A public research service equips molecular biology laboratories and buys by open tender. Its staff wait days for short DNA strands ordered from outside. They need a benchtop DNA synthesizer that runs phosphoramidite chemistry unattended on three columns and that a technician can load, watch and clean.

The machine handles acetonitrile, tetrahydrofuran, pyridine, N-methylimidazole, acetic anhydride, iodine and acid, all kept dry under argon. It must flush its shared passages itself. Staff must see the vials and be shielded from splashes, and no motor behind the front guard may run while it is open. Leaks must stay inside the machine and away from the electronics. Screen and keyboard are built in. Wash and waste bottles stand outside.

It is a middle-priced instrument: price counts in the award, but after purity and easy service.

| Item | Target or limit |
|---|---|
| Volume | 100 a year |
| Columns | 3, with 6 % luer ends |
| Vials on board | 9, with 20 mm crimp necks (ISO 8362-1); 3 kg in all |
| Dosing step | 0.5 µl or finer |
| Couplings from a 6 ml monomer vial | at least 50 |
| Size, closed, with rear connectors | 1,100 wide, 750 deep, 650 mm high |
| Mass | at most 85 kg |
| Spill held inside | at least 2 litres |
| Working gas pressure on vials | at most 0.7 bar |
| Hand load where a vial is held | 100 N, up or down |
| Load on the front guard's supports | 50 N |
| Mains | 230 V, at most 150 W |
| Site connections | argon at 4 bar in 6.35 mm tube; 100 mm extraction hose; RS-232 |
| Safety | IEC 61010-1 |

**Design reasoning**

**1. What the chemistry and the hands ask**

Four monomers, activator, oxidiser, two capping reagents and deblock make nine vials. The loads are small: 30 N of vials, 100 N from a hand at a vial, 50 N on the guard's supports. Solvent resistance and clean passages decide more than strength.

**2. Wet and dry bays side by side**

The wet bay is 626 mm wide and the control bay 288.5 mm, with a steel bulkhead between them. Cards under the wet bay would save width. But they and their backplane stand 129 mm high, and 545 + 129 = 674 mm breaks the 650 mm limit. The free space under the pump and valves is no place for them either: leaks and vapour pass through it. An 80 mm fan blows into the control bay and keeps vapour out.

**3. Gas moves the liquids, one syringe measures them**

Timed valves alone would be cheaper. Flow in a fine tube follows pressure, though, so a 10 % drift would put a 100 µl dose out by 10 µl. A 1 ml syringe measures instead. Three syringes could feed all columns at once, but two more lifts beside the first, each 117 mm wide with its syringe block, would take the cabinet to 1,194 mm. One syringe serves the columns in turn.

**4. A shared line that washes itself**

Each valve block has one 1 mm channel that zigzags from seat to seat. A straight channel 14 mm down would leave a 7 mm branch, 5.5 µl, under every seat. In the reagent block, wash and argon enter at the far end and sweep past the others.

The blocks are PCTFE. A finger-tight tube nut pulls about 350 N, which is 18 MPa under a 5 mm ferrule. PTFE yields near 10 MPa.

**5. Nine vial ports**

A stainless slide carries the vial's flange up a 9° ramp against an O-ring in a floating head. Two springs (4.6 N/mm, compressed 3.5 mm) press with 32 N. At 0.7 bar the gas pushes back with 0.07 × 241 = 17 N, so 15 N still seal. The ring is perfluoroelastomer of 60 Shore A, because these reagents attack common fluoroelastomer.

With the slide fully out, 100 N on its pull ring acts 37 mm ahead of the rail: 3,700 N mm / 26.9 mm³ = 138 MPa at the rail's edge, and about 165 MPa beside the neck slot behind it, both below the 205 MPa yield of 304 stainless. The aluminium port plate is 5 mm thick over the slide tracks. Across a port bore, 100 N at mid-span plus the vials gives 18,000 / 174 = 103 MPa; 6061-T6 yields near 275 MPa. The folded rail cover, screwed along the front edge, keeps the plate straight.

**6. What each axis needs and gets**

- **Syringe lift.** It needs about 30 N, nearly all seal friction. A 0.3 N m stepper on a 2 mm lead gives 2π × 0.3 × 0.3 / 0.002 = 283 N at 30 % efficiency; 150 N is its working rating. The syringe sits 55 mm beside the screw, so 1.65 N m loads bushes 25 mm apart with 66 N, shared by two 8 mm rods. The screw locks itself, so there is no brake.
- **Column selector.** Springs press a PTFE disc on a lapped PCTFE face with 190 N. At 5.15 mm mean radius that takes 0.10 N m at a friction of 0.1 and about 0.3 N m at 0.3. The stepper gives 0.35 N m. The spring force closes inside the valve and stays off the motor's bearings.
- **Hood.** The bent pane ends at 232 mm, above the bottle slides, and alone would leave the vials in the open. So an acrylic apron, set 6 mm forward to clear the pulled slides, goes on down to 114 mm; a 100 ml vial hangs down to about 130 mm. The whole hood, about 1.8 kg at 0.18 m, needs 3.2 N m. Two friction hinges give 5 N m.
- **Hood stays.** A 50 N push at the open hood's edge, 0.426 m from the pivot, would load each hinge's own stop with more than 1.5 kN. So a steel stay on each side meets a post on the wall at 105°, 5° before that stop and 85 mm from the pivot: 50 × 0.426 / 2 / 0.085 = 125 N a post, and about 90 MPa in the stay. Beside each arm the 4 mm pane takes 25 × 0.31 = 7.7 N m, about 19 MPa over a strip 150 mm wide; acrylic breaks near 70 MPa. A push at one corner doubles these loads: S355 bears the stay's 180 MPa, but at its screw hole the pane could break. The arms must reach lower down the pane.

**7. Leaks run downhill into one tray**

The pump and valves stand on a stainless pan with slots above a pull-out spill tray. The tray holds 595.6 × 526 × 10.75 mm = 3.4 litres up to its lowest screw hole, or about 2.5 litres if the drip tray in it stays dry. It travels 375 mm, so all of it comes ahead of the splash wall for wiping. A loose steel block lies in the drip tray.

**8. Making, at 100 a year**

- Cabinet, covers, pan and spill tray: laser-cut and folded sheet, with no tooling. Dry panels are mostly 1.5 mm DC01; the pan and the spill tray are stainless 316.
- Valve blocks, selector body and syringe block: milled PCTFE. The channels must be reachable by a straight drill.
- Tower, carriage, head plate and manifold: milled aluminium. Cradles, ledges and bars: sawn flat bar, drilled in jigs.
- Port heads, round posts and selector stem: turned.
- Screen bezel: printed nylon, since its curved throat would need a mould. Drip tray: vacuum-formed polypropylene, with draft.
- Hood and top: acrylic; the hood is bent hot, and its apron cemented on.
- Hood stays: 4 mm steel plate, laser-cut and welded to the hood's arms.
- Bought: 27 solenoid valves, syringe, steppers, slides, hinges, regulator, 9 inch picture tube, keyboard and 24 V supply.

**9. Tubes and cables**

Reagent tubes are 1.6 mm outside; the shared line has 0.3 mm bore. Cables cross the bulkhead in grommets high above the pan. The keyboard lead keeps its slack in the drawer. Valves are normally closed, so a power cut shuts them all.

**10. Assembly and service**

1. Weld the skids to the base; fit feet, drawer housing, drawer and walls.
2. Fit the deck ledges, spill tray, supply and cards.
3. Build the pump, valve blocks and column head on the pan at the bench, then lower the pan in.
4. Fit partition, bottle rail, monitor, stay posts and hood, then the ledges for the top pane.
5. Fit cheeks and rear panel, and join its leads and tubes from above.
6. Close with the control cover and the top pane.

Two screws free the top pane for service. A bottle slide comes out once its stop screw is removed through the keeper.

**11. Check against the brief**

| Target | Verdict |
|---|---|
| 100 a year | met; beyond drilling jigs, it takes a forming tool for the drip tray and a bending form for the hood |
| 3 columns, 9 vials | met: ISO 80369-7 luers, 20 mm necks |
| Step 0.5 µl | met: 0.01 mm × 17 mm² = 0.17 µl; accuracy after reversal to be tested |
| 50 couplings | to be tested; 6 ml / 100 µl = 60 |
| Size | met: 960 × 639 × 545 mm |
| 85 kg | to be weighed; estimated at 65 to 74 kg |
| 2 litres of spill | met: 2.5 litres |
| Leaks kept inside | missed until the apron has its gutter |
| 0.7 bar | met: the regulator ends there; relief at 1 bar covers a fault |
| 100 N at a vial | met: about 165 MPa downward; upward, the head stops on two M3 shoulder screws, at 10 MPa each |
| 50 N on the guard's supports | met in the stays: 25 N a hinge for a load at the pivot; a push at the open hood's edge puts 125 N on each stay's post, or 250 N on one; the pane needs arms that reach lower |
| 230 V, 150 W | met: motors 19, eight valves 16, monitor 15, fan and logic 14, about 64 W; 80 W with a fifth lost in the supply |
| Motors stop with guard open | met by a magnet switch unless its one reed sticks, so it needs a second; valves stay live, and the switches must cut them too |
| Vials in view, staff shielded from splashes | met with the hood shut: its clear apron ends below the vials; handling them means opening it, and takes goggles and gloves |
| Leaks away from the electronics | met for the control bay; to be tested for the two varnished valve boards, which stand in the wet bay more than 40 mm above the pan |
| Site connections | met: 6.35 mm argon inlet, 100 mm spigot, DE-9 socket |
| Self-flushing | to be tested; two stubs of under 2 µl lie off the channel, and only the syringe's strokes rinse the 15 µl at its mouth |
| Dry under argon | to be tested; each vial has its own gas valve |
| IEC 61010-1 | to be tested; first work out the extraction that keeps wet-bay vapour from igniting |
| Price | not costed; due before the tender |

Weak spots:

- The selector's torque margin is thin if its friction reaches 0.3; measure it in the solvents, and gear the motor if it does.
- Splashed acetonitrile or tetrahydrofuran marks acrylic, so the hood is a wear part until it gets a fluoropolymer film inside.
- Splashes that run down inside the apron drip on to the bench, 10 mm ahead of the spill tray. Before release the apron needs a small gutter cemented inside its lower edge; the model has none yet.
- The open hood needs about 730 mm of headroom. Its stays are sized for a 50 N push at the free edge, so nobody may lean on it.
- There is no stop button in front; the mains switch is at the rear. One that drops the 24 V must be added.

design.py (build123d, millimetres) builds the pieces and their assembly, and ends with product, the parts list, where each made piece names the folder of its shop programs. Its other words: bodies: what moves as one, the first standing still; joins: how the copies of a body hold; joints: a tree, each at 0 in the pose drawn; holds_by: the pair that keeps a setting, or hand, or load; stops: copies that meet at the end of a range; couples: gears, screws, belts and cables; springs: their two ends; cables: drawn only; order: each copy with the way it comes from, and how far; show: about six seconds of the product at work; carries: the load of its use; yearly: how many are made in a year; spec: the ratings, loads, sizes and flows of such a product; drives: what moves each axis; tools: tool points with their payload; unit: two parts of one bought reducer or screw. Part 1 of 5:

FILE: design.py
"""Three-column benchtop DNA synthesizer: wet bay on the left, control bay on the right."""

import math
from collections import defaultdict

from build123d import *


# ---------------------------------------------------------------- sizes
T, HEAVY = 1.5, 2  # sheet thicknesses; each is also its inner bend radius
COAT = 0.08  # powder coat

# Cabinet. Its panels share one origin, on the bench under the middle of the front.
HALF, DEPTH, TOP, KNEE, HEM, CHEEK = 480, 600, 545, 450, 50, 22
LEFT, RIGHT, BULKHEAD = CHEEK - HALF, HALF - CHEEK, 168
DRY = BULKHEAD + T  # the bulkhead's face in the control bay
BAY, BAY_HALF = (LEFT + BULKHEAD) / 2, (BULKHEAD - LEFT) / 2
FLOOR, PLINTH, PLINTH_FRONT, UNDERCUT = 55, 25, 12, 16
REAR = 597  # inner face of the rear panel
WALL_FLANGE, WALL_SCREW, WALL_INSET = 30, 22, 2
SKID_Y, SKID_HALF, SKID_WIDTH, SKID_FLANGE, FOOT_X = (55, 547), 435, 44, 16, 425
CHEEK_BUSHES = [(170, 516), (200, 200), (560, 516), (560, 200)]
DECK, DECK_Y, FLANGE = 251.5, (132, 590), 24
DECK_HALF, DECK_RIM, DECK_GAP, SCREW_SLOT = BAY_HALF - 22, 266, 4, (7, 4.5)  # it hangs between two ledges, and its flanges stop short of the walls
DECK_LEDGE_Y, DECK_LEDGE_HOLES, DECK_SCREW_Y = (140, 580), (170, 360, 540), (200, 400, 560)
DRAIN, SELECTOR_DRAIN = (50, 6), (-180, 270)
DRAINS = [SELECTOR_DRAIN, (35, 195), (35, 275), (110, 460), (110, 520)] + [(x, y) for x in (-390, -255, -120, 15) for y in (325, 460, 520)]  # each lies above the spill tray
PARTITION, PARTITION_TOP, TUBE_NOTCH = 292, 523, (-270, 278)
PARTITION_GAP, ANGLE_Z = 2, (284, 500)  # it stops short of the bulkhead, and an angle with slots bridges the gap
PARTITION_STUDS = [(BULKHEAD - 15, PARTITION, z) for z in (320, 400)]
SPLASH_Y, SPLASH_HALF, SPLASH_BOTTOM = 167, 282, 77  # the spill tray's rear rim passes under its lower edge
PARTITION_GROMMETS, BULKHEAD_GROMMETS, GROMMET_HOLE = [(-382, 434), (-120, 350), (-422, 372)], [(340, 420), (380, 420)], 25

# Glazing and hood
PANE_Z, PANE_T, PANE_FRONT, LEDGE = 534, 6, 101, (20, 10)
BEAM_Y, BEAM_T = (99.5, 124.5), 6
PIVOT, HOOD_OPEN, KNUCKLE = (94, 529), 110, 5
HOOD_Y, HOOD_T, HOOD_BOTTOM, HOOD_KNEE, HOOD_HALF, HOOD_BEND = 6, 4, 232, 445, 311, 9
HOOD_SKIN = (HOOD_KNEE - HOOD_Y - PIVOT[1] + PIVOT[0]) / math.sqrt(2)  # the sloping face's height over the pivot
ARM_X, ARM_W, ARM_T, ARM_BOTTOM, LEAF_T, LEAF_HOLES = (BAY - 298, BAY + 298), 13, 5, 410, 3.5, (15, 27)
HOOD_BAR_Z, HOOD_BAR, HOOD_STRIP = 422, (15, 4), (584, 10, 2)
LIP, LIP_X, STOP_Z, HOOD_CORNER = (12, 6), (BAY - 290, BAY + 290), 240, 4
APRON_BOTTOM, APRON_T = 114, 3  # it hangs ahead of the pulled bottle slides, and the spill tray's posts pass under it
HOOD_SWING, STAY_AT, STAY_POST, STAY_R, STAY_T = 105, (43.5, 460.5), ((20, 3), (10, 17)), (64, 78, 92), 4  # the stays meet their posts before the hinges reach their own stops
STRIKE, STRIKE_HOLE, CATCH = (27, 12), 7.5, (8, 4.5)  # magnet catches
CATCH_Y = HOOD_Y + HOOD_T + LIP[1] + T
REED, REED_AT, REED_GROMMET, MAGNET_Z = (6, 10, 28), (21, 430), (62, 430), 420  # hood switch on the bulkhead

# Bottle rail
RAIL_Y, RAIL_TOP, PORT_PLATE_Z, RAIL_END = (55, 130), 265, (225, 233), 12
PORT_X = [-330] + [-263 + 52.5 * i for i in range(8)]
PORT_Y, PORT_D, PORT_FLANGE, PORT_TOP, PORT_PAIR, PORT_SCREW = 96, 24, 40, 243, 4.5, 15
SHOULDER, PORT_SPRING_Z = (4, 12), 235.5  # each head floats on two shoulder screws
PORT_FLOAT = PORT_PLATE_Z[1] + SHOULDER[1] - PORT_TOP
PORT_SPRING_L = PORT_PLATE_Z[1] + SHOULDER[1] - PORT_SPRING_Z
PORT_SPRING_WIRE, PORT_SPRING_D, PORT_SPRING_COILS, PORT_SPRING_FREE = 0.8, 6, 5.5, 13  # 4.6 N/mm each; a pair presses the seal with 32 to 45 N
TRACK_Z, TRACK_W, LATCH_W, LATCH_T, LATCH_Y, LATCH_PULL, LATCH_STOP_Y, LATCH_EYE = 228, 32.8, 32, 2.5, (22, 131), 21, 60.5, 21.5  # bottle slides
RAMP, RAMP_TOP, RAMP_W = 9, 4.5, 20.8  # degrees; it lifts a vial by up to 1.7 for a push of about 25 N
LATCH_OUT = [0] * 6 + [14] * 3
KEEPER_X, KEEPER_SCREW_X = (PORT_X[0] - 33, PORT_X[-1] + 33), [x - 26 for x in PORT_X] + [PORT_X[-1] + 26]
VIAL_FLANGE, VIAL_LIP, VIAL_NECK, VIAL_SEAL = 20, 3.6, 17.5, (15, 2.5)  # 20 mm crimp neck to ISO 8362-1, sizes 6R to 100R, and its O-ring
VIAL_LIFT = 1  # a vial on its slide squeezes the ring by 0.35 and lifts the head by the rest, which takes up the tolerances
SEAL_ROOF = PORT_PLATE_Z[0] + LATCH_T + VIAL_LIP + VIAL_SEAL[1] - VIAL_LIFT
RAIL_END_X, RAIL_SCREW_Y, RAIL_WALL_Y, RAIL_WALL_Z = (LEFT + RAIL_END / 2, BULKHEAD - RAIL_END / 2), (85, 122), (72, 108), 250

# Trays, drawer and their slides
SLIDE_T, SLIDE_H, SLIDE_Z = 13.2, 27, 75  # a 12.7 slide floats in a side space of 12.7 to 13.5
TRAY_SLIDE_L, TRAY_TRAVEL, TRAY_FIXED_HOLES, TRAY_MOVING_HOLES = 500, 375, (30, 240, 450), (155, 435)  # the whole tray comes ahead of the splash wall
DRAWER_SLIDE_L, DRAWER_TRAVEL, DRAWER_FIXED_HOLES, DRAWER_MOVING_HOLES = 300, 200, (30, 270), (155, 275)
TRAY_Z, TRAY_Y, TRAY_RIM, TRAY_HALF, TRAY_SLIDE_Y = 60, (10, 540), 15, BAY_HALF - SLIDE_T, 85
TRAY_STEP_Y = 215  # the tray's sides rise behind the splash wall
TRAY_DRAIN, DRAIN_NUT = (BAY + 200, 250), (14, 3.5)
POSTS, POST = [(BAY - 292, 108), (BAY + 292, 108)], (10, 42)
STUD_FLANGE, POST_RECESS = (5.5, 0.8), (6, 1)
DRIP_AT, DRIP, DRIP_RIM, DRIP_T, DRIP_FLOOR, DRIP_DRAFT = (BAY + 1, 93), (568, 144, 11), 5, 2, 1.8, 12  # forming thins the floor
DRIP_LIP = 12  # its rear rim reaches under the splash wall
BLOCK_AT, BLOCK, BLOCK_TURN = (-358, 108), (42, 40, 18), -8
SCREEN = (315, 268)  # centre of the screen, x and z
DRAWER_FRONT, DRAWER_FACE, DRAWER_Z, DRAWER_HALF, DRAWER_BACK, DRAWER_SLIDE_Y = (234, 45), -10, 42, 97.5, 305, 17
HOUSING_TOP, HOUSING_HALF, HOUSING_BACK = 100, DRAWER_HALF + SLIDE_T + T, 320
KEYBOARD, KEYBOARD_Y, KEYBOARD_HOLES, LEAD_CLIP = (186, 130, 14), 80, (70, 45), (310, 340)

# Control bay
SKIRT, PANEL_X, PANEL_TOP, PANEL_NOTCH, FRAME_Y, FRAME_Z = 418, (172, 456.5), 383, (120, 92), 14, (95, 432)
BEZEL, BEZEL_MOUTH, BEZEL_THROAT, BEZEL_PROUD, FRAME_WINDOW = (212, 160), (199, 146), (186, 138), 2, (206, 154)
TUBE_FACE, TUBE_APEX, TUBE_CROWN, LUGS, LUG_Y = (208, 158, 22), 17, 690, (105, 80), 39
COVER_TABS, TAB_W = (230, 400), 20
DEFLECTION_AT, DEFLECTION_HOLES, SHORT_STANDOFF = (315, 205), (68, 78), 8
CAGE_AT, CAGE, CARD, CARD_PITCH, BOARD_T, STANDOFF = (255, 465), (100, 174, 125), (160, 100), 28, 1.6, 10
BACKPLANE, BACKPLANE_HOLES, TONGUE, SOCKET_H, SOCKET_SLOT = (96, 150), (42, 48), (58, 10), 15, 8
KEY_AT, KEY_SLOT, KEY_RIB = 8.5 * 2.54, 1.8, 1.4  # a key in place of the twentieth contact lets a card in one way only
SOCKET_Z = FLOOR + STANDOFF + BOARD_T
CARD_Z = SOCKET_Z + SOCKET_H - SOCKET_SLOT + TONGUE[1]
SLOT_X = [CAGE_AT[0] + k * CARD_PITCH for k in (-1, 0, 1)]
GUIDE, GUIDE_SCREW_Z = (90, 8), (20, 80)
SUPPLY_AT, SUPPLY, SUPPLY_HOLES = (374, 440), (98, 199, 50), (29, 55)
SUPPLY_Z, SUPPLY_BRACKET, SUPPLY_FOOT = FLOOR + 12, (80, 190), 21
BASE_EARTHS, WALL_EARTH, REAR_EARTH, COVER_EARTH, FRAME_EARTH = [(330, 572), (400, 562), (222, 566)], (562, 100), (400, 100), (250, 531), (200, 160)
FAN_AT, FAN_HOLES, FAN_T, INLET_AT, INLET_HOLES, SERIAL_AT = (315, 420), 35.75, 25, (385, 160), (-20, 20), (250, 330)  # 80 mm fan, IEC C14 inlet, DE-9 socket
DUCT_AT, DUCT_D, DUCT_HOLES = (BAY, 160), 100, 50  # spigot for the laboratory's 100 mm extraction hose

# Syringe pump
TOWER_X, TOWER_Y, TOWER_TOP, SPINE_T, SPINE_FRONT, SPINE_SCREW_Y = (-415, -328), (170, 272), 510, 8, 202, (212, 250)
SPINE = TOWER_X[1] - SPINE_T  # inner face of the spine
DADO, DADO_PLAY, DOWEL_Y, PIN_SEAT, PIN_SLIP = 1.5, 0.3, 231, 2.97, 3.02  # each plate lies in a dado of the spine, and its dowel alone sets its height
SPINE_LIFT, TOP_SCREW_Y = 0.5, (212, 262)  # the spine stands clear of the deck
TOP_HOLE_Y, TOP_HOLE = 247, 5
THICK_SHELF, THIN_SHELF, SHELF_Y, SHELF_LEFT = 12, 8, (200, 260), -392
STROKE, CARRIAGE_H = (-28, 32), 40
FOOT_TOP = DECK + THICK_SHELF
CARRIAGE_Z = FOOT_TOP - STROKE[0]
BEARING_SHELF_Z, MOTOR_SHELF_Z = CARRIAGE_Z + CARRIAGE_H + STROKE[1], 402
LEAD_AT, LEAD, BEARING, BEARING_SEAT, BEARING_SHOULDER = (-368, 222), 2, (5, 19, 6), 19.02, 15  # Tr8x2 between two 635 bearings, journals k5 inside the thread's core, outer rings free to slide
# The lower bearing takes the dosing thrust. The upper one floats under a wave spring: 42 to 64 N over 0.3 either way, against 30 N while drawing.
WAVE_SPRING = (18.8, 1.6)
RODS, ROD_D, ROD_L, BUSH = [(-403, 194), (-345, 194)], 8, 250, (10, 15)
ROD_SEAT, ROD_FLOAT = 2.5, 1.5  # each rod is screwed into the top plate, and its lower end floats in the foot
NUT_SINK, NUT_HOLES, FLAG_AT, SENSOR_Z = 7, 8, (-343, CARRIAGE_Z + 20), CARRIAGE_Z + 20 + STROKE[1]
CARRIAGE_X, CARRIAGE_Y, NECK_Y, PLATFORM_X, PLATFORM_Y, PLATFORM_T = (-411, -337), (185, 238), 199, (-326.5, -297), (180, 225), 8
COVER_POST_X, COVER_POST, COVER_SCREW_Z = -373, (12, 45), (299, 506)
SYRINGE_AT, SYRINGE_BLOCK, SYRINGE_TOP, SYRINGE_KEY, KEYWAY, BARREL_L, SEAT = (-313, 205), (30, 30, 22), 414, 1.5, 22.1, 69, (26, 4)
NEMA17, LONG_NEMA17, PILOT = (42, 40, 15.5), (42, 48, 15.5), 22  # side, length, half the hole square

# Column head and selector valve
HEAD_X, HEAD_Z, HEAD_FRONT, HEAD_PLATE_Y = (-290, -104), (384, 442), 190, (226, 234)
WINDOW_AT, WINDOW, PLATE_SLOT_AT, PLATE_SLOT = (-240, 422), (72, 27, 9), (-215, 424), (18, 8, 2)
BAR_Y, BAR_Z, HEAD_POSTS = (TOWER_Y[1], TOWER_Y[1] + 10), (382, 412), [(-205, 397), (-120, 397)]
BAR_NOTCH = (46, 15)  # for the selector's motor
SELECTOR_AT, SELECTOR, SELECTOR_HOLES = (-253, 419), (40, 30, 30), [(-11.5, 11), (11.5, -11)]
SELECTOR_DOWELS, SELECTOR_DOWEL, DOWEL_SEAT, DOWEL_FIT = [(x, -y) for x, y in SELECTOR_HOLES], (3, 20), 2.98, 3.05
# The selector is a lapped face valve; its levels are ahead of the head plate. Disc springs press 125 mm2 with 190 N: 1.5 MPa, ten times the line's relief pressure.
# That squeezes the plug by 12 microns; the tube nuts warp the face by 3. It turns with 0.10 N m at a friction of 0.1, and with 0.31 N m at 0.3.
SEAL_Z, SEAL_FACE, RING_R, PORT_OFFSET, GROOVE = 13, (14.5, 0.5), 3.7, 4, (1, 0.5)
PORT_LEVEL, LOW_LEVEL, HIGH_LEVEL, DRAIN_LEVEL = 21.5, 19.5, 23.5, 6
CAVITY, HOUSING_DROP, DRAIN_WAY, DRAIN_TUBE = 25, 20, 2.5, 3.2
HUB_D, HUB_Z, HUB_BORE, HUB_FLAT, SHAFT_FLAT, HUB_SCREW = 21, (-3, 5.5), 5.02, 2.01, 2, 2.5
DRIVE_PIN, DRIVE_R, DRIVE_PIN_Z, DRIVE_PIN_SEAT, DRIVE_FIT, DRIVE_SLOT = (2.5, 10), 8.75, 2, 2.48, 2.55, 4
PLUG_D, STEM_FLANGE_Z, STEM_D, STEM_BORE, STEM_THREAD, NOSE_D, NOSE_FLAT, STEM_END = 23, (6, 9), 4, 4.3, (37.5, 42), 3, 1, 47
THRUST, THRUST_SEAT, SPRING_L, SPRING_NUT = (10, 4), 1.2, 4.75, (7, 2)
KNOB, KNOB_AHEAD = (18, 17), 32.5
KNOB_POCKET, KNOB_BORE, KNOB_SCREW = 11, 15, 44.5
HEAD_SLOT_X, HEAD_SLOT_W, SMALL_GROMMET = -211, 11, 8
COLUMN_X, COLUMN_Y, COLUMN_L = [-182, -155, -128], 205, 21
LUER_BAR_X, LUER_BAR_Y, LUER_BAR_Z, LUER_PORT_Z, LUER_SCREW_X = (-203, -97), (197, 214), (326, 345), 333, (-197, -168.5, -141.5, -103)
SLOPE_X, SLOPE_FOOT, SLOPE_TOP, SLOPE_BACK, SLOPE_NOTCH = (-276, 147), (110, 123), 379, 270, (-206, -94, 317)
PANEL_POSTS = [(-221, 254), (-75, 254), (135, 254)]

# Valve blocks and gas parts
VALVE_PITCH, VALVE_BLOCK, CRADLE_T, FEED_DEPTH, END_DEPTH = 14, (24, 23), 8, 11, 14
POCKET_DEPTH, SEAT_DEPTH, CHANNEL_TOP, CHANNEL_SLANT = 6.35, 6.7, 7, 32  # the common channel zigzags from seat to seat, 20 microlitres a station
END_PASSAGE = VALVE_PITCH - (END_DEPTH - CHANNEL_TOP) * math.tan(math.radians(CHANNEL_SLANT))
REAR_RECESS = (9.5, 2.5)
BLOCK_TOP = DECK + CRADLE_T + VALVE_BLOCK[1]
REAGENT_AT, GAS_AT, OUTLET_AT, MONITOR_AT, MANIFOLD_AT = (10, 235), (-310, 380), (-130, 380), (-70, 440), (-330, 490)
BANKS = [(REAGENT_AT, 12), (GAS_AT, 12), (OUTLET_AT, 3)]
LEFT_END, RIGHT_END = -1, 1  # where a block's channel leaves it
# Stations of the reagent block, from its outlet. The monomers of ports 1, 2, 3 and 9 come first, then the activator of port 4; wash and argon are the last and sweep them all.
VIAL_STATIONS, PRIMING_STATION, ARGON_STATION, WASH_STATION = (0, 1, 2, 4, 6, 7, 8, 9, 3), 5, 10, 11
UNF, VALVE_THREAD, G18 = 6.35, 11.11, 9.73  # 1/4-28 UNF, 7/16-32 UN, G1/8
PITCH = {3: 0.5, 4: 0.7, 8: 1.25, 12: 1, 20: 1.5, UNF: 0.907, VALVE_THREAD: 0.794, G18: 0.907}
CORE = {3: 2.5, 4: 3.3, UNF: 5.45, VALVE_THREAD: 10.3, G18: 8.8}
CLEARANCE, CLINCH_HOLE, STANDOFF_HOLE = {3: 3.4, 4: 4.5}, {3: 4.2, 4: 5.4}, {3: 4.2, 4: 7.1}
PORT_DEPTH, PORT_THREAD, BORE, FINE_BORE, TUBE, TUBE_WAY, FITTING_H = 6, 4.5, 1.2, 1, 1.6, 1.8, 9
LINE_WAY, LINE_BORE = 0.8, 0.3  # the line that all reagents share: its drilled passages, and the bore of its tubes (0.07 microlitre a mm)
SPARE_THREAD = 1  # it stands out of a port, so that a nose seals on the floor and its shoulder stays free
SWITCH_NECK, SWITCH_BODY, LINE_RELIEF = (9, 2), (14, 24), (12, 30)
MONITOR, MONITOR_BEAM, LAMP_SEAT, MANIFOLD, MANIFOLD_PORTS, RELIEF_X = (22, 16, 20), 13, (5.2, 8), (110, 24), (-8, 8, 30), -30
VALVE_BOARD, VALVE_BOARD_X, VALVE_BOARD_Z, HEADER_PITCH, HEADER_ROW = (190, 70), (35, -275), 330, 10, 27
VALVE_BOARD_HOLES = [(way * x, y) for way in (-1, 1) for x, y in ((90, -30), (90, 30), (30, 17))]
ARGON_AT, REGULATOR_AT, GAUGE_AT, FUME_AT, UNION_Z, UNION_X = (-410, 330), (-340, 400), (-250, 400), (-195, 400), 330, [-220 + 50 * k for k in range(7)]
# The seven unions, from the left: gas to the wash bottle, vent, bypass waste, column waste, priming waste, relief waste, wash solvent.
# Those bottles stand outside.

X, Y, Z = Vector(1, 0, 0), Vector(0, 1, 0), Vector(0, 0, 1)
CUT = Mode.SUBTRACT
BASED = (Align.CENTER, Align.CENTER, Align.MIN)


# ---------------------------------------------------------------- features
def about(middle, size):
    return middle - size / 2, middle + size / 2


def corners(a, b):
    return [(a[0], b[0]), (a[1], b[0]), (a[1], b[1]), (a[0], b[1])]


def four(at, half):
    return corners(about(at[0], 2 * half[0]), about(at[1], 2 * half[1]))


def facing(at, way):
    """The place of a part whose own z looks that way."""
    return Plane(Vector(at), z_dir=way).location


def side(x):
    """Sketch plane with y and z; it extrudes to the right."""
    return Plane.YZ.offset(x)


def front(y):
    """Sketch plane with x and z; it extrudes to the front."""
    return Plane.XZ.offset(-y)


def level(z):
    return Plane.XY.offset(z)


def block(x, y, z, mode=Mode.ADD):
    with Locations((min(x), min(y), min(z))):
        Box(abs(x[1] - x[0]), abs(y[1] - y[0]), abs(z[1] - z[0]), align=Align.MIN, mode=mode)


def pins(points, way, d, length, mode=Mode.ADD):
    with Locations(*[facing(p, way) for p in points]):
        Cylinder(d / 2, length, align=BASED, mode=mode)


def drill(points, way, d, depth):
    pins(points, way, d, depth, CUT)


def tap(points, way, d, depth):
    """Blind threads, drilled three pitches deeper."""
    drill(points, way, CORE[d], depth + 3 * PITCH[d])
    drill(points, way, d, depth)


def lead_in(points, way, d, size=0.5):
    with Locations(*[facing(p, way) for p in points]):
        Cone(d / 2 + size, d / 2, size, align=BASED, mode=CUT)


def port(points, way, depth, bore=BORE):
    """Standard flat-bottomed 1/4-28 UNF tube ports, with a passage to that depth. In PCTFE the thread bears 1000 N; a nut done up by finger gives 350."""
    drill(points, way, bore, depth)
    drill(points, way, CORE[UNF], PORT_DEPTH)
    drill(points, way, UNF, PORT_THREAD)


def prism(plane, outline, amount, mode=Mode.ADD):
    """An extruded outline; a third number rounds that corner."""
    with BuildSketch(plane) as sketch:
        with BuildLine():
            Polyline(*[p[:2] for p in outline], close=True)
        make_face()
        for p in outline:
            if len(p) > 2 and p[2]:
                fillet(sketch.vertices().sort_by_distance((p[0], p[1], 0))[0], p[2])
    extrude(sketch.sketch, amount=amount, dir=plane.z_dir, mode=mode)


def pad(plane, points, size, r, amount, mode=Mode.ADD):
    """Extruded rectangles with round corners; r = half the width gives slots."""
    with BuildSketch(plane) as sketch:
        with Locations(*points):
            if 2 * r >= min(size[:2]):
                SlotOverall(max(size[:2]), min(size[:2]), rotation=90 * (size[1] > size[0]))
            elif r:
                RectangleRounded(size[0], size[1], r)
            else:
                Rectangle(size[0], size[1])
    extrude(sketch.sketch, amount=amount, dir=plane.z_dir, mode=mode)


def hexagon(z, flats, height):
    with BuildSketch(level(z)) as sketch:
        RegularPolygon(flats / 2, 6, major_radius=False)
    extrude(sketch.sketch, amount=height)


def turned(profile, mode=Mode.ADD):
    """A profile of (diameter, z) revolved about z."""
    with BuildSketch(Plane.XZ) as sketch:
        with BuildLine():
            Polyline(*[(d / 2, z) for d, z in profile], close=True)
        make_face()
    revolve(sketch.sketch, Axis.Z, mode=mode)


def stack(z, *steps, mode=Mode.ADD):
    """Cylinders of (diameter, length), one on the other, from z upward."""
    for d, length in steps:
        pins([(0, 0, z)], Z, d, length, mode)
        z += length


def shifted(points, offsets, closed=False):
    """The corners of a line whose legs are each moved to their left."""
    pts = [Vector(*p) for p in points]
    normals = [Z.cross((b - a).normalized()) for a, b in zip(pts, pts[1:] + pts[:1] * closed)]
    moved = []
    for k, p in enumerate(pts):
        i, j = (k - 1, k) if closed else (max(k - 1, 0), min(k, len(normals) - 1))
        m, n, a, b = normals[i], normals[j], offsets[i], offsets[j]
        det = m.cross(n).Z
        moved.append(p + n * b if abs(det) < 1e-9 else p + Vector(a * n.Y - b * m.Y, b * m.X - a * n.X) / det)
    return moved


def fold(plane, line, amount, t=T, r=None):
    """A folded strip: the line is one face of the sheet, and the metal lies to its left."""
    r = r or t
    near, far = [Vector(*p) for p in line], shifted(line, [t] * len(line))
    turns = [0] + [(b - a).cross(c - b).Z for a, b, c in zip(near, near[1:], near[2:])] + [0]
    outline = [(p.X, p.Y, turn and r + t * (turn > 0)) for p, turn in zip(near, turns)]
    outline += [(p.X, p.Y, turn and r + t * (turn < 0)) for p, turn in zip(far, turns)][::-1]
    prism(plane, outline, amount)


def pan(plane, outline, flanges, way=1, t=T):
    """A sheet whose outer face is the outline (anticlockwise), with a flange of the given height on each edge."""
    bend, count = 2 * t, len(outline)
    skin = shifted(outline, [bend * bool(h) for h in flanges], closed=True)
    legs = shifted(outline, [(t + 0.2) * bool(h) for h in flanges], closed=True)
    blunt = [t * ((skin[k] - skin[k - 1]).dot(skin[(k + 1) % count] - skin[k]) > 1 and flanges[k - 1] > 0) for k in range(count)]  # wider reliefs
    prism(plane, [(p.X, p.Y) for p in skin], way * t)
    for k, height in enumerate(flanges):
        if height:
            a, b, c, d = (plane.from_local_coords(p[i % count]) for p in (skin, legs) for i in (k, k + 1))
            run = (b - a).normalized()
            a, b = a + run * blunt[k], b - run * blunt[(k + 1) % count]
            inward = plane.z_dir.cross(run)
            section = Plane(a - inward * bend, x_dir=inward, z_dir=run * way)
            fold(section, [(0, bend + 1), (0, 0), (bend + 0.2, 0)], way * (b - a).length, t)
            prism(section.offset(way * (c - a).dot(run)), corners((0, t), (bend, height)), way * (d - c).dot(run))


def on_slope(s, n):
    """The point s down the hood's slope and n above it, from the pivot."""
    return (-s - n) * math.sqrt(0.5), (n - s) * math.sqrt(0.5)


def on_hood(x, s, n):
    return Vector(x, *PIVOT) + Vector(0, *on_slope(s, n))


# ---------------------------------------------------------------- fastenings
PLACES = defaultdict(list)


def register(piece, places):
    first = len(PLACES[piece])
    PLACES[piece] += places
    return [f"{piece}-{k + 1}" for k in range(first, len(PLACES[piece]))]


class Screws:
    """A row of like screws. points: where the heads bear; out: the way they look; grip: what lies between head and
    thread; nuts: the copy that carries a clinch nut for each; posts: the copy that carries a standoff of that length."""

    def __init__(self, head, d, length, out, points, grip, nuts=None, posts=None):
        self.d, self.length, self.out, self.grip = d, length, out, grip
        self.points = [Vector(p) for p in points]
        self.copies = register(f"{head} screw M{d}x{length}", [facing(p, out) for p in self.points])
        self.carrier, self.inserts, self.seat, self.way = None, [], 0, -out
        if nuts:
            self.carrier, self.seat = nuts, CLINCH_HOLE[d]
            self.inserts = register(f"Clinch nut M{d}", [facing(p, -out) for p in self.at(grip)])
        if posts:
            self.carrier, self.seat, self.rise = posts[0], STANDOFF_HOLE[d], posts[1]
            self.inserts = register(f"Standoff M{d}x{self.rise}", [facing(p, out) for p in self.at(grip + self.rise)])

    def at(self, depth):
        return [p - self.out * depth for p in self.points]

    def clear(self):
        drill(self.points, self.way, CLEARANCE[self.d], self.grip)

    def sink(self, depth):
        self.clear()
        drill(self.points, self.out, 2 * self.d, depth)

    def press_holes(self):
        drill(self.at(self.grip + getattr(self, "rise", 0)), self.out, self.seat, HEAVY)

    def tap(self, through=0):
        if through:
            drill(self.at(self.grip), self.way, self.d, through)
        else:
            tap(self.at(self.grip), self.way, self.d, self.length - self.grip + 1.5)


def through_walls(head, d, length, spots, faces=(LEFT, BULKHEAD), nuts=None):
    """Two rows that come from outside a bay, through its left and its right wall."""
    grip = 2 * T if nuts else T
    return [Screws(head, d, length, X * way, [(x + way * T, y, z) for y, z in spots], grip, nuts) for x, way in zip(faces, (-1, 1))]


def under_deck(d, length, spots, nuts=None):
    return Screws("Button", d, length, -Z, [(x, y, DECK - T) for x, y in spots], 2 * T if nuts else T, nuts)


def block_length(valves):
    return (valves + 1) * VALVE_PITCH


def valve_stations(valves):
    return [(k - (valves - 1) / 2) * VALVE_PITCH for k in range(valves)]


def block_holes(valves):
    return [(VALVE_PITCH * (k - valves / 2), y) for k in range(0, valves + 1, min(valves, 6)) for y in (-8.5, 8.5)]


def cradle_holes(valves):
    return [(way * (block_length(valves) / 2 + 7), 0) for way in (-1, 1)]


def block_end(bank, way, ahead=0):
    """A point on the axis of a valve block's end port."""
    (x, y), valves = BANKS[bank]
    return x + way * (block_length(valves) / 2 + ahead), y, BLOCK_TOP - END_DEPTH


def rear_ports(valves):
    """Mouths of the two ports in a long block's back; they open into the channel on either side of the last seat but one."""
    return [Vector(valve_stations(valves)[-2] + way * END_PASSAGE, VALVE_BLOCK[0] / 2 - REAR_RECESS[1], -END_DEPTH) for way in (-1, 1)]


def block_rear(bank, k, behind=0):
    """A point on the axis of one of them."""
    (x, y), valves = BANKS[bank]
    return Vector(x, y + behind, BLOCK_TOP) + rear_ports(valves)[k]


WALL_SCREW_X = (LEFT + WALL_SCREW, DRY + WALL_SCREW, RIGHT - WALL_SCREW)
WALLS = ("Left wall-1", "Bulkhead-1", "Right wall-1")
WALL_FEET = Screws("Button", 4, 8, Z, [(x, y, FLOOR + T) for x in WALL_SCREW_X for y in (130, 310, 490)], T + HEAVY, "Base-1")
REAR_SCREWS = [Screws("Button", 4, 8, Y, [(x, REAR + T, z) for z in (100, 300, 500)], 2 * T, wall) for x, wall in zip(WALL_SCREW_X, WALLS)]
COVER_SCREWS = Screws("Button", 4, 8, Y, [(x, REAR + T, TOP - 15) for x in COVER_TABS], 2 * T, "Control cover-1")
CHEEK_SCREWS = [Screws("Button", 4, 8, X * way, [(x, y, z) for y, z in CHEEK_BUSHES], T) for x, way in ((LEFT, 1), (RIGHT, -1))]
LEDGE_X = (LEFT + LEDGE[0] / 2, BULKHEAD - LEDGE[0] / 2)
DECK_LEDGE_SCREWS = through_walls("Button", 4, 12, [(y, DECK_RIM - T - LEDGE[1] / 2) for y in DECK_LEDGE_HOLES])
DECK_SCREWS = Screws("Button", 4, 8, Z, [(x, y, DECK_RIM) for x in LEDGE_X for y in DECK_SCREW_Y], T)
PARTITION_SCREWS = [Screws("Button", 4, 8, X * way, [(x + way * T, PARTITION + 14, z) for z in (300, 480)], 2 * T, carrier)
                    for x, way, carrier in ((LEFT, -1, "Partition-1"), (BULKHEAD, 1, "Partition angle-1"))]
FRAME_SCREWS = through_walls("Button", 4, 8, [(FRAME_Y + 14, z) for z in (150, 410)], (DRY, RIGHT), "Monitor frame-1")
RAIL_SCREWS = through_walls("Button", 4, 12, [(y, RAIL_WALL_Z) for y in RAIL_WALL_Y])
BEAM_SCREWS = through_walls("Button", 3, 8, [(y, PANE_Z - BEAM_T / 2) for y in (BEAM_Y[0] + 4.5, BEAM_Y[1] - 4.5)])
STAY_SCREWS = through_walls("Button", 4, 8, [STAY_AT])
LEDGE_Y, LEDGE_HOLES, PANE_SCREW_Y = (BEAM_Y[1] + 1, REAR - 4), (150, 350, 550), 575
LEDGE_SCREWS = through_walls("Button", 4, 12, [(y, PANE_Z - LEDGE[1] / 2) for y in LEDGE_HOLES])
PANE_SCREWS = Screws("Button", 4, 16, Z, [(x, PANE_SCREW_Y, PANE_Z + PANE_T + 0.8) for x in LEDGE_X], PANE_T + 0.8)
SPLASH_SCREWS = Screws("Button", 4, 8, Z, [(BAY + x, SPLASH_Y + 14, DECK) for x in (-150, 50, 250)], 2 * T, "Splash wall-1")

TRAY_RUNNER_SCREWS = through_walls("Button", 4, 5, [(TRAY_SLIDE_Y + y, SLIDE_Z) for y in TRAY_FIXED_HOLES])
DRAWER_RUNNER_SCREWS = through_walls("Button", 4, 5, [(DRAWER_SLIDE_Y + y, SLIDE_Z) for y in DRAWER_FIXED_HOLES], about(SCREEN[0], 2 * (HOUSING_HALF - T)))
TRAY_SCREWS, DRAWER_SCREWS = ([Screws("Button", 4, 5, X * -way, [(x + way * (half - t), y0 + y, SLIDE_Z) for y in holes], t) for way in (-1, 1)]
                              for x, half, y0, holes, t in ((BAY, TRAY_HALF, TRAY_SLIDE_Y, TRAY_MOVING_HOLES, HEAVY), (SCREEN[0], DRAWER_HALF, DRAWER_SLIDE_Y, DRAWER_MOVING_HOLES, T)))
HOUSING_SCREWS = Screws("Button", 4, 8, Z, [(x, y, FLOOR + T) for x, y in four((SCREEN[0], 205), (90, 85))], T + HEAVY, "Base-1")
KEYBOARD_SCREWS = Screws("Button", 3, 8, -Z, [(x, y, TRAY_Z) for x, y in four((SCREEN[0], KEYBOARD_Y), KEYBOARD_HOLES)], T)

SLOPE_NORMAL = Vector(0, *on_slope(0, 1))
LEAF_UNDER = HOOD_SKIN - HOOD_T - ARM_T - LEAF_T
HINGE_SCREWS = Screws("Button", 3, 8, -Z, [(x + k, sum(BEAM_Y) / 2, PANE_Z - BEAM_T - 3) for x in ARM_X for k in (-7, 7)], 3)
LEAF_SCREWS = Screws("Button", 3, 8, -SLOPE_NORMAL, [on_hood(x, s, LEAF_UNDER) for x in ARM_X for s in LEAF_HOLES], LEAF_T)
HOOD_BAR_SCREWS = Screws("Button", 3, 12, -Y, [(x, HOOD_Y - HOOD_BAR[1], HOOD_BAR_Z) for x in ARM_X], HOOD_BAR[1] + HOOD_T)
LIP_SCREWS = Screws("Button", 3, 25, Y, [(x, CATCH_Y, HOOD_BOTTOM + LIP[0] / 2) for x in LIP_X], CATCH_Y - HOOD_Y + LIP[1] + APRON_T)

RAIL_END_SCREWS = Screws("Button", 4, 16, -Z, [(x, y, PORT_PLATE_Z[0]) for x in RAIL_END_X for y in RAIL_SCREW_Y], 8)
RAIL_TOP_SCREWS = Screws("Button", 4, 8, Z, [(x, y, RAIL_TOP) for x in RAIL_END_X for y in RAIL_SCREW_Y], T)
KEEPER_Z = PORT_PLATE_Z[0] - HEAVY
RAIL_LIP_SCREWS = Screws("Button", 4, 14, -Z, [(x, RAIL_Y[0] + 10, KEEPER_Z) for x in KEEPER_SCREW_X], PORT_PLATE_Z[1] + T - KEEPER_Z, "Rail cover-1")
KEEPER_SCREWS = Screws("Button", 4, 8, -Z, [(x, PORT_Y + 16, KEEPER_Z) for x in KEEPER_SCREW_X], HEAVY)
LATCH_STOPS = Screws("Cap", 3, 4, -Z, [(x, LATCH_STOP_Y, TRACK_Z) for x in PORT_X], 0)  # the head is the slide's stop
PORT_SCREWS = Screws("Shoulder", 3, SHOULDER[1], Z, [(x, PORT_Y + way * PORT_SCREW, PORT_TOP + PORT_FLOAT) for x in PORT_X for way in (-1, 1)], SHOULDER[1])

# The screws of the lift, the selector and the hinges are set with thread-locking adhesive.
TOWER_SCREWS = under_deck(4, 8, [(-404, 215), (-404, 262), (-358, 262), (-358, 200)])
TOWER_PLATES = [(DECK, THICK_SHELF), (BEARING_SHELF_Z, THICK_SHELF), (MOTOR_SHELF_Z, THIN_SHELF), (TOWER_TOP - THIN_SHELF, THIN_SHELF)]
DOWELS = [(TOWER_X[1], DOWEL_Y, z + t / 2) for z, t in TOWER_PLATES]
FOOT_SCREWS, BEARING_SHELF_SCREWS, MOTOR_SHELF_SCREWS, TOP_PLATE_SCREWS = SPINE_ROWS = [
    Screws("Button", 4, 16, X, [(TOWER_X[1], y, z) for y in spots], SPINE_T - DADO) for (_, _, z), spots in zip(DOWELS, [SPINE_SCREW_Y] * 3 + [TOP_SCREW_Y])]
ROD_Z, HEAD_SINK = TOWER_TOP - THIN_SHELF + ROD_SEAT - ROD_L, 4.5
COVER_POST_AT = (COVER_POST_X, TOWER_Y[0] + T + COVER_POST[0] / 2)
ROD_TOP_SCREWS = Screws("Button", 4, 12, Z, [(x, y, TOWER_TOP) for x, y in RODS], THIN_SHELF - ROD_SEAT)
COVER_POST_SCREW = Screws("Cap", 4, 16, -Z, [(*COVER_POST_AT, DECK + HEAD_SINK)], THICK_SHELF - HEAD_SINK)
TOWER_COVER_SCREWS = Screws("Button", 3, 8, -Y, [(COVER_POST_X, TOWER_Y[0], z) for z in COVER_SCREW_Z], T)
LIFT_MOTOR_SCREWS = Screws("Cap", 3, 12, -Z, [(x, y, MOTOR_SHELF_Z) for x, y in four(LEAD_AT, (NEMA17[2],) * 2)], THIN_SHELF)
NUT_SCREWS = Screws("Cap", 3, 8, Z, [(LEAD_AT[0] + way * NUT_HOLES, LEAD_AT[1], CARRIAGE_Z + CARRIAGE_H - NUT_SINK + 3.5) for way in (-1, 1)], 3.5)
SENSOR_SCREWS = Screws("Button", 3, 8, -X, [(SPINE - 3, 256, SENSOR_Z + z) for z in (-10, 10)], 3)
SYRINGE_BLOCK_SCREWS = Screws("Flange", 3, 35, X, [(TOWER_X[1] + SYRINGE_BLOCK[0], SYRINGE_AT[1] + 9, SYRINGE_TOP + z) for z in (4, 18)], SYRINGE_BLOCK[0] + SYRINGE_KEY)
PLUNGER_SCREW = Screws("Flange", 3, 16, -Z, [(*SYRINGE_AT, CARRIAGE_Z)], PLATFORM_T + SEAT[1])

BAR_LEFT_SCREWS = Screws("Button", 4, 20, Y, [(SPINE + SPINE_T / 2, BAR_Y[1], z) for z in (BAR_Z[0] + 7, BAR_Z[1] - 14)], 10)
BAR_RIGHT_SCREWS = Screws("Button", 4, 12, X, [(DRY, sum(BAR_Y) / 2, z) for z in (BAR_Z[0] + 7, BAR_Z[1] - 7)], T)
HEAD_FRONT_SCREWS = Screws("Button", 4, 16, -Y, [(x, HEAD_PLATE_Y[0], z) for x, z in HEAD_POSTS], 8)
HEAD_REAR_SCREWS = Screws("Button", 4, 16, Y, [(x, BAR_Y[1], z) for x, z in HEAD_POSTS], 10)
HEAD_COVER_SCREWS = Screws("Button", 3, 6, Z, [(x, sum(HEAD_PLATE_Y) / 2, HEAD_Z[1]) for x in (HEAD_X[0] + 8, HEAD_X[1] - 8)], T)
SELECTOR_MOTOR_SCREWS = Screws("Cap", 3, 8, -Y, [(x, HEAD_PLATE_Y[0] + 3.5, z) for x, z in four(SELECTOR_AT, (LONG_NEMA17[2],) * 2)], 4.5)
SELECTOR_SCREWS = Screws("Flange", 3, 35, -Y, [(SELECTOR_AT[0] + x, HEAD_PLATE_Y[0] - SELECTOR[2], SELECTOR_AT[1] + z) for x, z in SELECTOR_HOLES], SELECTOR[2])
LUER_BAR_SCREWS = Screws("Flange", 3, 20, -Y, [(x, LUER_BAR_Y[0], LUER_PORT_Z) for x in LUER_SCREW_X], LUER_BAR_Y[1] - LUER_BAR_Y[0] + T, "Column bracket-1")
BRACKET_SCREWS = under_deck(4, 8, [(x, LUER_BAR_Y[1] + 16) for x in (-193, -107)], "Column bracket-1")
PANEL_POST_SCREWS = under_deck(4, 8, PANEL_POSTS)
SLOPE_SCREWS = Screws("Button", 4, 8, Z, [(x, y, SLOPE_TOP) for x, y in PANEL_POSTS], T)

BANK_SCREWS = [Screws("Flange", 3, 30, Z, [(at[0] + x, at[1] + y, BLOCK_TOP) for x, y in block_holes(n)], VALVE_BLOCK[1]) for at, n in BANKS]
CRADLE_SCREWS = under_deck(4, 8, [(at[0] + x, at[1] + y) for at, n in BANKS for x, y in cradle_holes(n)])
MONITOR_HOLES, MANIFOLD_HOLES = [(-7, 0), (7, 0)], [(-19, -7.5), (19, 7.5)]
MONITOR_SCREWS = under_deck(3, 6, [(MONITOR_AT[0] + x, MONITOR_AT[1] + y) for x, y in MONITOR_HOLES])
MANIFOLD_SCREWS = under_deck(4, 8, [(MANIFOLD_AT[0] + x, MANIFOLD_AT[1] + y) for x, y in MANIFOLD_HOLES])
VALVE_BOARD_Y = (PARTITION + T - STANDOFF, PARTITION + STANDOFF)  # the undersides: one board on each face of the partition
VALVE_BOARD_SCREWS = [Screws("Button", 3, 6, Y * way, [(x0 + x, y + way * BOARD_T, VALVE_BOARD_Z + z) for x, z in VALVE_BOARD_HOLES], BOARD_T, posts=("Partition-1", STANDOFF))
                      for x0, y, way in zip(VALVE_BOARD_X, VALVE_BOARD_Y, (-1, 1))]

PANEL_BUSHES, BEZEL_EARS = four((SCREEN[0], 243), (125, 122)), (80, 89)
PANEL_SCREWS = Screws("Button", 4, 8, Y, [(x, FRAME_Y + T, z) for x, z in PANEL_BUSHES], T)
BEZEL_SCREWS = Screws("Button", 3, 8, -Y, [(x, FRAME_Y - 3, z) for x, z in four(SCREEN, BEZEL_EARS)], 3 + T, "Monitor frame-1")
TUBE_SCREWS = Screws("Button", 4, 8, Y, [(x, LUG_Y + T, z) for x, z in four(SCREEN, LUGS)], T, posts=("Monitor frame-1", LUG_Y - FRAME_Y))
DEFLECTION_Z = HOUSING_TOP - T + SHORT_STANDOFF
DEFLECTION_SCREWS = Screws("Button", 3, 6, Z, [(x, y, DEFLECTION_Z + BOARD_T) for x, y in four(DEFLECTION_AT, DEFLECTION_HOLES)], BOARD_T, posts=("Drawer housing-1", SHORT_STANDOFF))
CAGE_Y = about(CAGE_AT[1], CAGE[1])
CAGE_SCREWS = Screws("Button", 4, 8, Z, [(x, y, FLOOR + T) for x, y in four(CAGE_AT, (25, 75))], T + HEAVY, "Base-1")
BACKPLANE_SCREWS = Screws("Button", 3, 6, Z, [(x, y, SOCKET_Z) for x, y in four(CAGE_AT, BACKPLANE_HOLES)], BOARD_T, posts=("Card cage-1", STANDOFF))
GUIDE_SCREW_X = about(CAGE_AT[0], CARD_PITCH)
GUIDE_SCREWS = [Screws("Button", 3, 8, Y * way, [(x, y, CARD_Z + z) for x in GUIDE_SCREW_X for z in GUIDE_SCREW_Z], T) for y, way in zip(CAGE_Y, (-1, 1))]
GUIDE_Y = about(CAGE_AT[1], CAGE[1] - 2 * T - GUIDE[1])

RETAINER_SCREWS = Screws("Button", 3, 8, Z, [(x, y, CARD_Z + CARD[1] + T) for x in GUIDE_SCREW_X for y in GUIDE_Y], T)
SUPPLY_SCREWS = Screws("Button", 4, 6, -Z, [(x, y, SUPPLY_Z - T) for x, y in four(SUPPLY_AT, SUPPLY_HOLES)], T)
SUPPLY_FEET = Screws("Button", 4, 8, Z, [(x, y, FLOOR + T) for x, y in four(SUPPLY_AT, (SUPPLY_HOLES[0], SUPPLY_BRACKET[1] / 2 + 13))], T + HEAVY, "Base-1")
DUCT_SCREWS = Screws("Button", 4, 8, Y, [(x, REAR + T + 1, z) for x, z in four(DUCT_AT, (DUCT_HOLES,) * 2)], 1 + T, "Rear panel-1")
FAN_SCREWS = Screws("Button", 4, 35, Y, [(x, REAR + T, z) for x, z in four(FAN_AT, (FAN_HOLES,) * 2)], T + FAN_T)
INLET_SCREWS = Screws("Button", 3, 8, Y, [(INLET_AT[0] + x, REAR + T + 3, INLET_AT[1]) for x in INLET_HOLES], 3 + T, "Rear panel-1")
SERIAL_SCREWS = Screws("Button", 3, 6, Y, [(SERIAL_AT[0] + x, REAR + T, SERIAL_AT[1]) for x in (-12.5, 12.5)], T)

SELECTOR_PLACE = Plane((SELECTOR_AT[0], HEAD_PLATE_Y[0], SELECTOR_AT[1]), x_dir=X, z_dir=-Y)  # its own y points up
SELECTOR_WAYS = [  # hole in the seal face, level and way of its port: common, waste, columns 1 to 3
    ((-RING_R, 0), PORT_LEVEL, -X), ((-PORT_OFFSET, -PORT_OFFSET), PORT_LEVEL, -Y),
    ((PORT_OFFSET, -PORT_OFFSET), HIGH_LEVEL, X), ((PORT_OFFSET, PORT_OFFSET), LOW_LEVEL, X), ((-PORT_OFFSET, PORT_OFFSET), PORT_LEVEL, Y)]
SELECTOR_PORTS = [(Vector(way.X * SELECTOR[0] / 2 or x, way.Y * SELECTOR[1] / 2 or y, z), way) for (x, y), z, way in SELECTOR_WAYS]
SELECTOR_DRAIN_PORT = Vector(0, -HOUSING_DROP, DRAIN_LEVEL)
MANIFOLD_TOP = DECK + MANIFOLD[1]
PORT_FITTINGS = register("Tube fitting", [Pos(x + way * PORT_PAIR, PORT_Y, PORT_TOP) for x in PORT_X for way in (-1, 1)])
FEED_FITTINGS = [register("Tube fitting", [facing((at[0] + x, at[1] - VALVE_BLOCK[0] / 2, BLOCK_TOP - FEED_DEPTH), -Y) for x in valve_stations(n)]) for at, n in BANKS]
END_FITTINGS = register("Tube fitting", [facing(block_end(bank, way), X * way) for bank, way in ((0, LEFT_END), (2, RIGHT_END))])
RELIEF_L = SPARE_THREAD + SWITCH_NECK[1] + LINE_RELIEF[1]
RELIEF_FITTINGS = register("Tube fitting", [facing(block_rear(0, 0, RELIEF_L), Y)])
SELECTOR_FITTINGS = register("Tube fitting", [SELECTOR_PLACE.location * facing(at, way) for at, way in SELECTOR_PORTS])
SYRINGE_TEE = (SYRINGE_AT[0], SYRINGE_AT[1] + SYRINGE_BLOCK[1] / 2, SYRINGE_TOP + SYRINGE_BLOCK[2] / 2)
SYRINGE_FITTINGS = register("Tube fitting", [Pos(*SYRINGE_AT, SYRINGE_TOP + SYRINGE_BLOCK[2]), facing(SYRINGE_TEE, Y)])
LUER_FITTINGS = register("Tube fitting", [facing((x, LUER_BAR_Y[0], LUER_PORT_Z), -Y) for x in COLUMN_X])
MANIFOLD_FITTINGS = register("Tube fitting", [Pos(MANIFOLD_AT[0] + x, MANIFOLD_AT[1], MANIFOLD_TOP) for x in MANIFOLD_PORTS[:2]])
VALVES = [register("Solenoid valve", [Pos(at[0] + x, at[1], BLOCK_TOP) for x in valve_stations(n)]) for at, n in BANKS]


# ---------------------------------------------------------------- cabinet
def side_outline(inset=0, bottom=HEM, back=DEPTH, top=TOP):
    """Seen from the side: upright to the knee, then 45 degrees back."""
    rise = KNEE - 1.5 * inset
    return [(inset, bottom), (back, bottom), (back, top), (top - rise, top), (inset, rise + inset)]


def make_base():
    edge = RIGHT + T
    flat = edge - 2 * HEAVY / math.tan(math.atan2(FLOOR - PLINTH, UNDERCUT) / 2)
    with BuildPart() as base:
        fold(side(-flat), [(REAR, PLINTH), (REAR, FLOOR), (PLINTH_FRONT, FLOOR), (PLINTH_FRONT, PLINTH)], 2 * flat, HEAVY)
        for way in (-1, 1):  # the plinth's ends are undercut
            prism(front(DEPTH), [(way * edge, FLOOR), (way * (edge - UNDERCUT), PLINTH), (way * edge, PLINTH)], DEPTH, CUT)
        fold(front(REAR - 2 * HEAVY), [(edge - UNDERCUT + 0.8, PLINTH + 1.5), (edge, FLOOR), (-edge, FLOOR), (UNDERCUT - edge - 0.8, PLINTH + 1.5)], REAR - PLINTH_FRONT - 4 * HEAVY, HEAVY)
        for row in (WALL_FEET, CAGE_SCREWS, HOUSING_SCREWS, SUPPLY_FEET):
            row.press_holes()
        drill([(x, y, FLOOR) for x, y in BASE_EARTHS], -Z, 4, HEAVY)
    return base.part


def make_skid():
    """Hat section across the base, with a foot near each end"""
    half, top = SKID_WIDTH / 2, FLOOR - PLINTH - 2 * HEAVY
    with BuildPart() as skid:
        fold(side(-SKID_HALF), [(-half - SKID_FLANGE, top), (-half, top), (-half, 0), (half, 0), (half, top), (half + SKID_FLANGE, top)], 2 * SKID_HALF, HEAVY)
        drill([(-FOOT_X, 0, 0), (FOOT_X, 0, 0)], Z, 9, HEAVY)
    return skid.part


def wall(x, way, top_flange):
    """An upright wall with its outer face at x and its flanges turned one way."""
    flange = WALL_FLANGE + T
    pan(side(x), side_outline(WALL_INSET, FLOOR, REAR, TOP - T - 0.5 * (not top_flange)), [flange, flange, flange * top_flange, 0, 0], way)
    block((x - way, x + way * flange), (0, PLINTH_FRONT + 6), (FLOOR, FLOOR + 2 * T), CUT)
    if top_flange:  # it ends short of the cover's bend
        block((x, x + way * flange), (0, TOP - KNEE + 10), (TOP - 3 * T, TOP), CUT)
    else:  # the top pane passes over the rear flange
        block((x, x + way * flange), (REAR - 2 * T, REAR), (PANE_Z - 1, TOP), CUT)
    WALL_FEET.clear()


def make_left_wall():
    with BuildPart() as part:
        wall(LEFT - T, 1, False)
        REAR_SCREWS[0].press_holes()
        for rows in (STAY_SCREWS, CHEEK_SCREWS, DECK_LEDGE_SCREWS, PARTITION_SCREWS, RAIL_SCREWS, BEAM_SCREWS, LEDGE_SCREWS, TRAY_RUNNER_SCREWS):
            rows[0].clear()
    return part.part


def make_bulkhead():
    with BuildPart() as part:
        wall(BULKHEAD, 1, True)
        REAR_SCREWS[1].press_holes()
        for rows in (STAY_SCREWS, DECK_LEDGE_SCREWS, PARTITION_SCREWS, RAIL_SCREWS, BEAM_SCREWS, LEDGE_SCREWS, TRAY_RUNNER_SCREWS):
            rows[1].clear()
        FRAME_SCREWS[0].clear()
        BAR_RIGHT_SCREWS.clear()
        drill([(BULKHEAD, y, z) for y, z in BULKHEAD_GROMMETS], X, GROMMET_HOLE, T)
        drill([(BULKHEAD, *REED_GROMMET)], X, SMALL_GROMMET, T)
        drill([(BULKHEAD, *WALL_EARTH)], X, 4, T)
    return part.part


def make_right_wall():
    with BuildPart() as part:
        wall(RIGHT + T, -1, True)
        REAR_SCREWS[2].press_holes()
        CHEEK_SCREWS[1].clear()
        FRAME_SCREWS[1].clear()
        drill([(RIGHT, *WALL_EARTH)], X, 4, T)
    return part.part


def make_left_cheek():
    with BuildPart() as cheek:
        pan(side(-HALF), side_outline(), [CHEEK] * 5)
    return cheek.part


def make_right_cheek():
    with BuildPart() as cheek:
        add(make_left_cheek())
        mirror(about=Plane.YZ, mode=Mode.REPLACE)
    return cheek.part


def make_deck():
    """A stainless pan that carries the pump and the valves. Its sides keep a leak off the walls; slots and the front edge drain it into the trays"""
    (near, far), (left, right), inset = DECK_Y, about(BAY, 2 * DECK_HALF), 4 * T
    floor, rim = DECK - T, DECK_RIM - T
    with BuildPart() as deck:
        fold(front(far), [(LEFT + DECK_GAP, rim), (left, rim), (left, floor), (right, floor), (right, rim), (BULKHEAD - DECK_GAP, rim)], far - near - inset)
        fold(side(left + inset), [(near + 2 * inset, DECK), (near, DECK), (near, DECK - 16)], 2 * (DECK_HALF - inset))
        pad(level(DECK), DRAINS, DRAIN, DRAIN[1] / 2, -T, CUT)
        pad(level(DECK_RIM), [(p.X, p.Y) for p in DECK_SCREWS.points], SCREW_SLOT, SCREW_SLOT[1] / 2, -T, CUT)
        for row in (SPLASH_SCREWS, TOWER_SCREWS, BRACKET_SCREWS, PANEL_POST_SCREWS, CRADLE_SCREWS, MONITOR_SCREWS, MANIFOLD_SCREWS):
            row.clear()
    return deck.part


def make_deck_back():
    """Welded on tight, it closes the pan's rear and both its corners"""
    left, right = about(BAY, 2 * DECK_HALF)
    with BuildPart() as back:
        prism(front(DECK_Y[1]), [(left, DECK - T, 2 * T), (right, DECK - T, 2 * T), (right, DECK_RIM), (left, DECK_RIM)], -T)
    return back.part


def ledge(span, wall_holes, top_holes):
    """A bar along a wall, tapped across for the wall's screws and upright for what it carries."""
    with BuildPart() as bar:
        block(about(0, LEDGE[0]), (0, span[1] - span[0]), (-LEDGE[1], 0))
        drill([(-LEDGE[0] / 2, y - span[0], -LEDGE[1] / 2) for y in wall_holes], X, 4, LEDGE[0])
        drill([(0, y - span[0], 0) for y in top_holes], -Z, 4, LEDGE[1])
    return bar.part


def make_deck_ledge():
    """The deck is set down on two of these"""
    return ledge(DECK_LEDGE_Y, DECK_LEDGE_HOLES, DECK_SCREW_Y)


def make_partition():
    """Stands on the deck's flanges."""
    with BuildPart() as partition:
        pan(front(PARTITION), corners((LEFT, BULKHEAD - PARTITION_GAP), (DECK_RIM, PARTITION_TOP)), [0, 0, 16, FLANGE], -1)
        block((TUBE_NOTCH[0], BAY + DECK_HALF), (PARTITION, PARTITION + T), (DECK_RIM, TUBE_NOTCH[1]), CUT)  # the tubes pass under it
        drill([(x, PARTITION, z) for x, z in PARTITION_GROMMETS], Y, GROMMET_HOLE, T)
        drill(PARTITION_STUDS, Y, 4, T)
        for row in (PARTITION_SCREWS[0], *VALVE_BOARD_SCREWS):
            row.press_holes()
    return partition.part


def make_partition_angle():
    """Slid against the bulkhead before its nuts are tightened"""
    y = PARTITION + T
    with BuildPart() as angle:
        fold(level(ANGLE_Z[0]), [(BULKHEAD - FLANGE, y), (BULKHEAD, y), (BULKHEAD, y + FLANGE)], ANGLE_Z[1] - ANGLE_Z[0])
        pad(front(y), [(x, z) for x, _, z in PARTITION_STUDS], SCREW_SLOT, SCREW_SLOT[1] / 2, -T, CUT)
        PARTITION_SCREWS[1].press_holes()
    return angle.part


def make_splash_wall():
    with BuildPart() as splash:
        pan(front(SPLASH_Y), corners(about(BAY, 2 * SPLASH_HALF), (SPLASH_BOTTOM, DECK - T)), [0, 14, FLANGE, 14], -1)
        SPLASH_SCREWS.press_holes()
    return splash.part


def make_rear_panel():
    """With the gas, liquid and mains connections and the vents"""
    face, edge = front(REAR), RIGHT - 0.5
    with BuildPart() as panel:
        prism(face, [(-edge, 30, 3), (edge, 30, 3), (edge, TOP - T), (DRY, TOP - T), (DRY, PANE_Z), (-edge, PANE_Z)], -T)
        for row in (*REAR_SCREWS, COVER_SCREWS, FAN_SCREWS, SERIAL_SCREWS):
            row.clear()
        for row in (INLET_SCREWS, DUCT_SCREWS):
            row.press_holes()
        drill([(DUCT_AT[0], REAR, DUCT_AT[1])], Y, DUCT_D - 4, T)  # heavy vapour is drawn off under the deck
        drill([(x, REAR, z) for x, z in [ARGON_AT, GAUGE_AT, FUME_AT] + [(x, UNION_Z) for x in UNION_X]], Y, 12.3, T)
        drill([(REGULATOR_AT[0], REAR, REGULATOR_AT[1])], Y, 20.5, T)
        drill([(REAR_EARTH[0], REAR, REAR_EARTH[1])], Y, 4, T)
        pad(face, [INLET_AT], (29, 49), 2, -T, CUT)
        pad(face, [SERIAL_AT], (18, 10), 2, -T, CUT)
        for k in range(-4, 5):  # finger guard of the fan
            pad(face, [(FAN_AT[0] + 8 * k, FAN_AT[1])], (5, 2 * round(math.sqrt(38 ** 2 - (8 * k) ** 2))), 2.5, -T, CUT)
        pad(face, [(215 + 10 * k, 230) for k in range(11)], (5, 70), 2.5, -T, CUT)  # air outlet of the control bay
        pad(face, [(-150 + 10 * k, 470) for k in range(11)], (5, 60), 2.5, -T, CUT)  # air inlet of the wet bay
    return panel.part


def make_control_cover():
    x = (DRY + 1, RIGHT - 0.5)
    with BuildPart() as cover:
        fold(side(x[0]), [(REAR, TOP - FLANGE), (REAR, TOP), (TOP - KNEE, TOP), (0, KNEE), (0, SKIRT), (FRAME_Y - 0.5, SKIRT)], x[1] - x[0])
        for end in ((x[0], DRY + WALL_FLANGE + 2), (RIGHT - WALL_FLANGE - 2, x[1])):  # the rear flange passes between the walls' flanges
            block(end, (REAR - 2 * T, REAR), (TOP - FLANGE, TOP), CUT)
        for tab in COVER_TABS:  # they hook into the monitor frame
            block(about(tab, TAB_W), (FRAME_Y - 1, FRAME_Y + 6), (SKIRT, SKIRT + T))
        COVER_SCREWS.press_holes()
        drill([(COVER_EARTH[0], REAR, COVER_EARTH[1])], -Y, 4, T)
    return cover.part


def make_monitor_frame():
    """Carries tube, bezel and screen panel; its top shows as the recessed band."""
    with BuildPart() as frame:
        pan(front(FRAME_Y), corners((DRY, RIGHT), FRAME_Z), [0, FLANGE, 0, FLANGE], -1)
        pad(front(FRAME_Y), [SCREEN], FRAME_WINDOW, 16, -T, CUT)
        pad(front(FRAME_Y), [(x, SKIRT + T / 2) for x in COVER_TABS], (TAB_W + 3, T + 1), 2, -T, CUT)
        drill([(FRAME_EARTH[0], FRAME_Y, FRAME_EARTH[1])], Y, 4, T)
        PANEL_SCREWS.clear()
        for row in (*FRAME_SCREWS, BEZEL_SCREWS, TUBE_SCREWS):
            row.press_holes()
    return frame.part
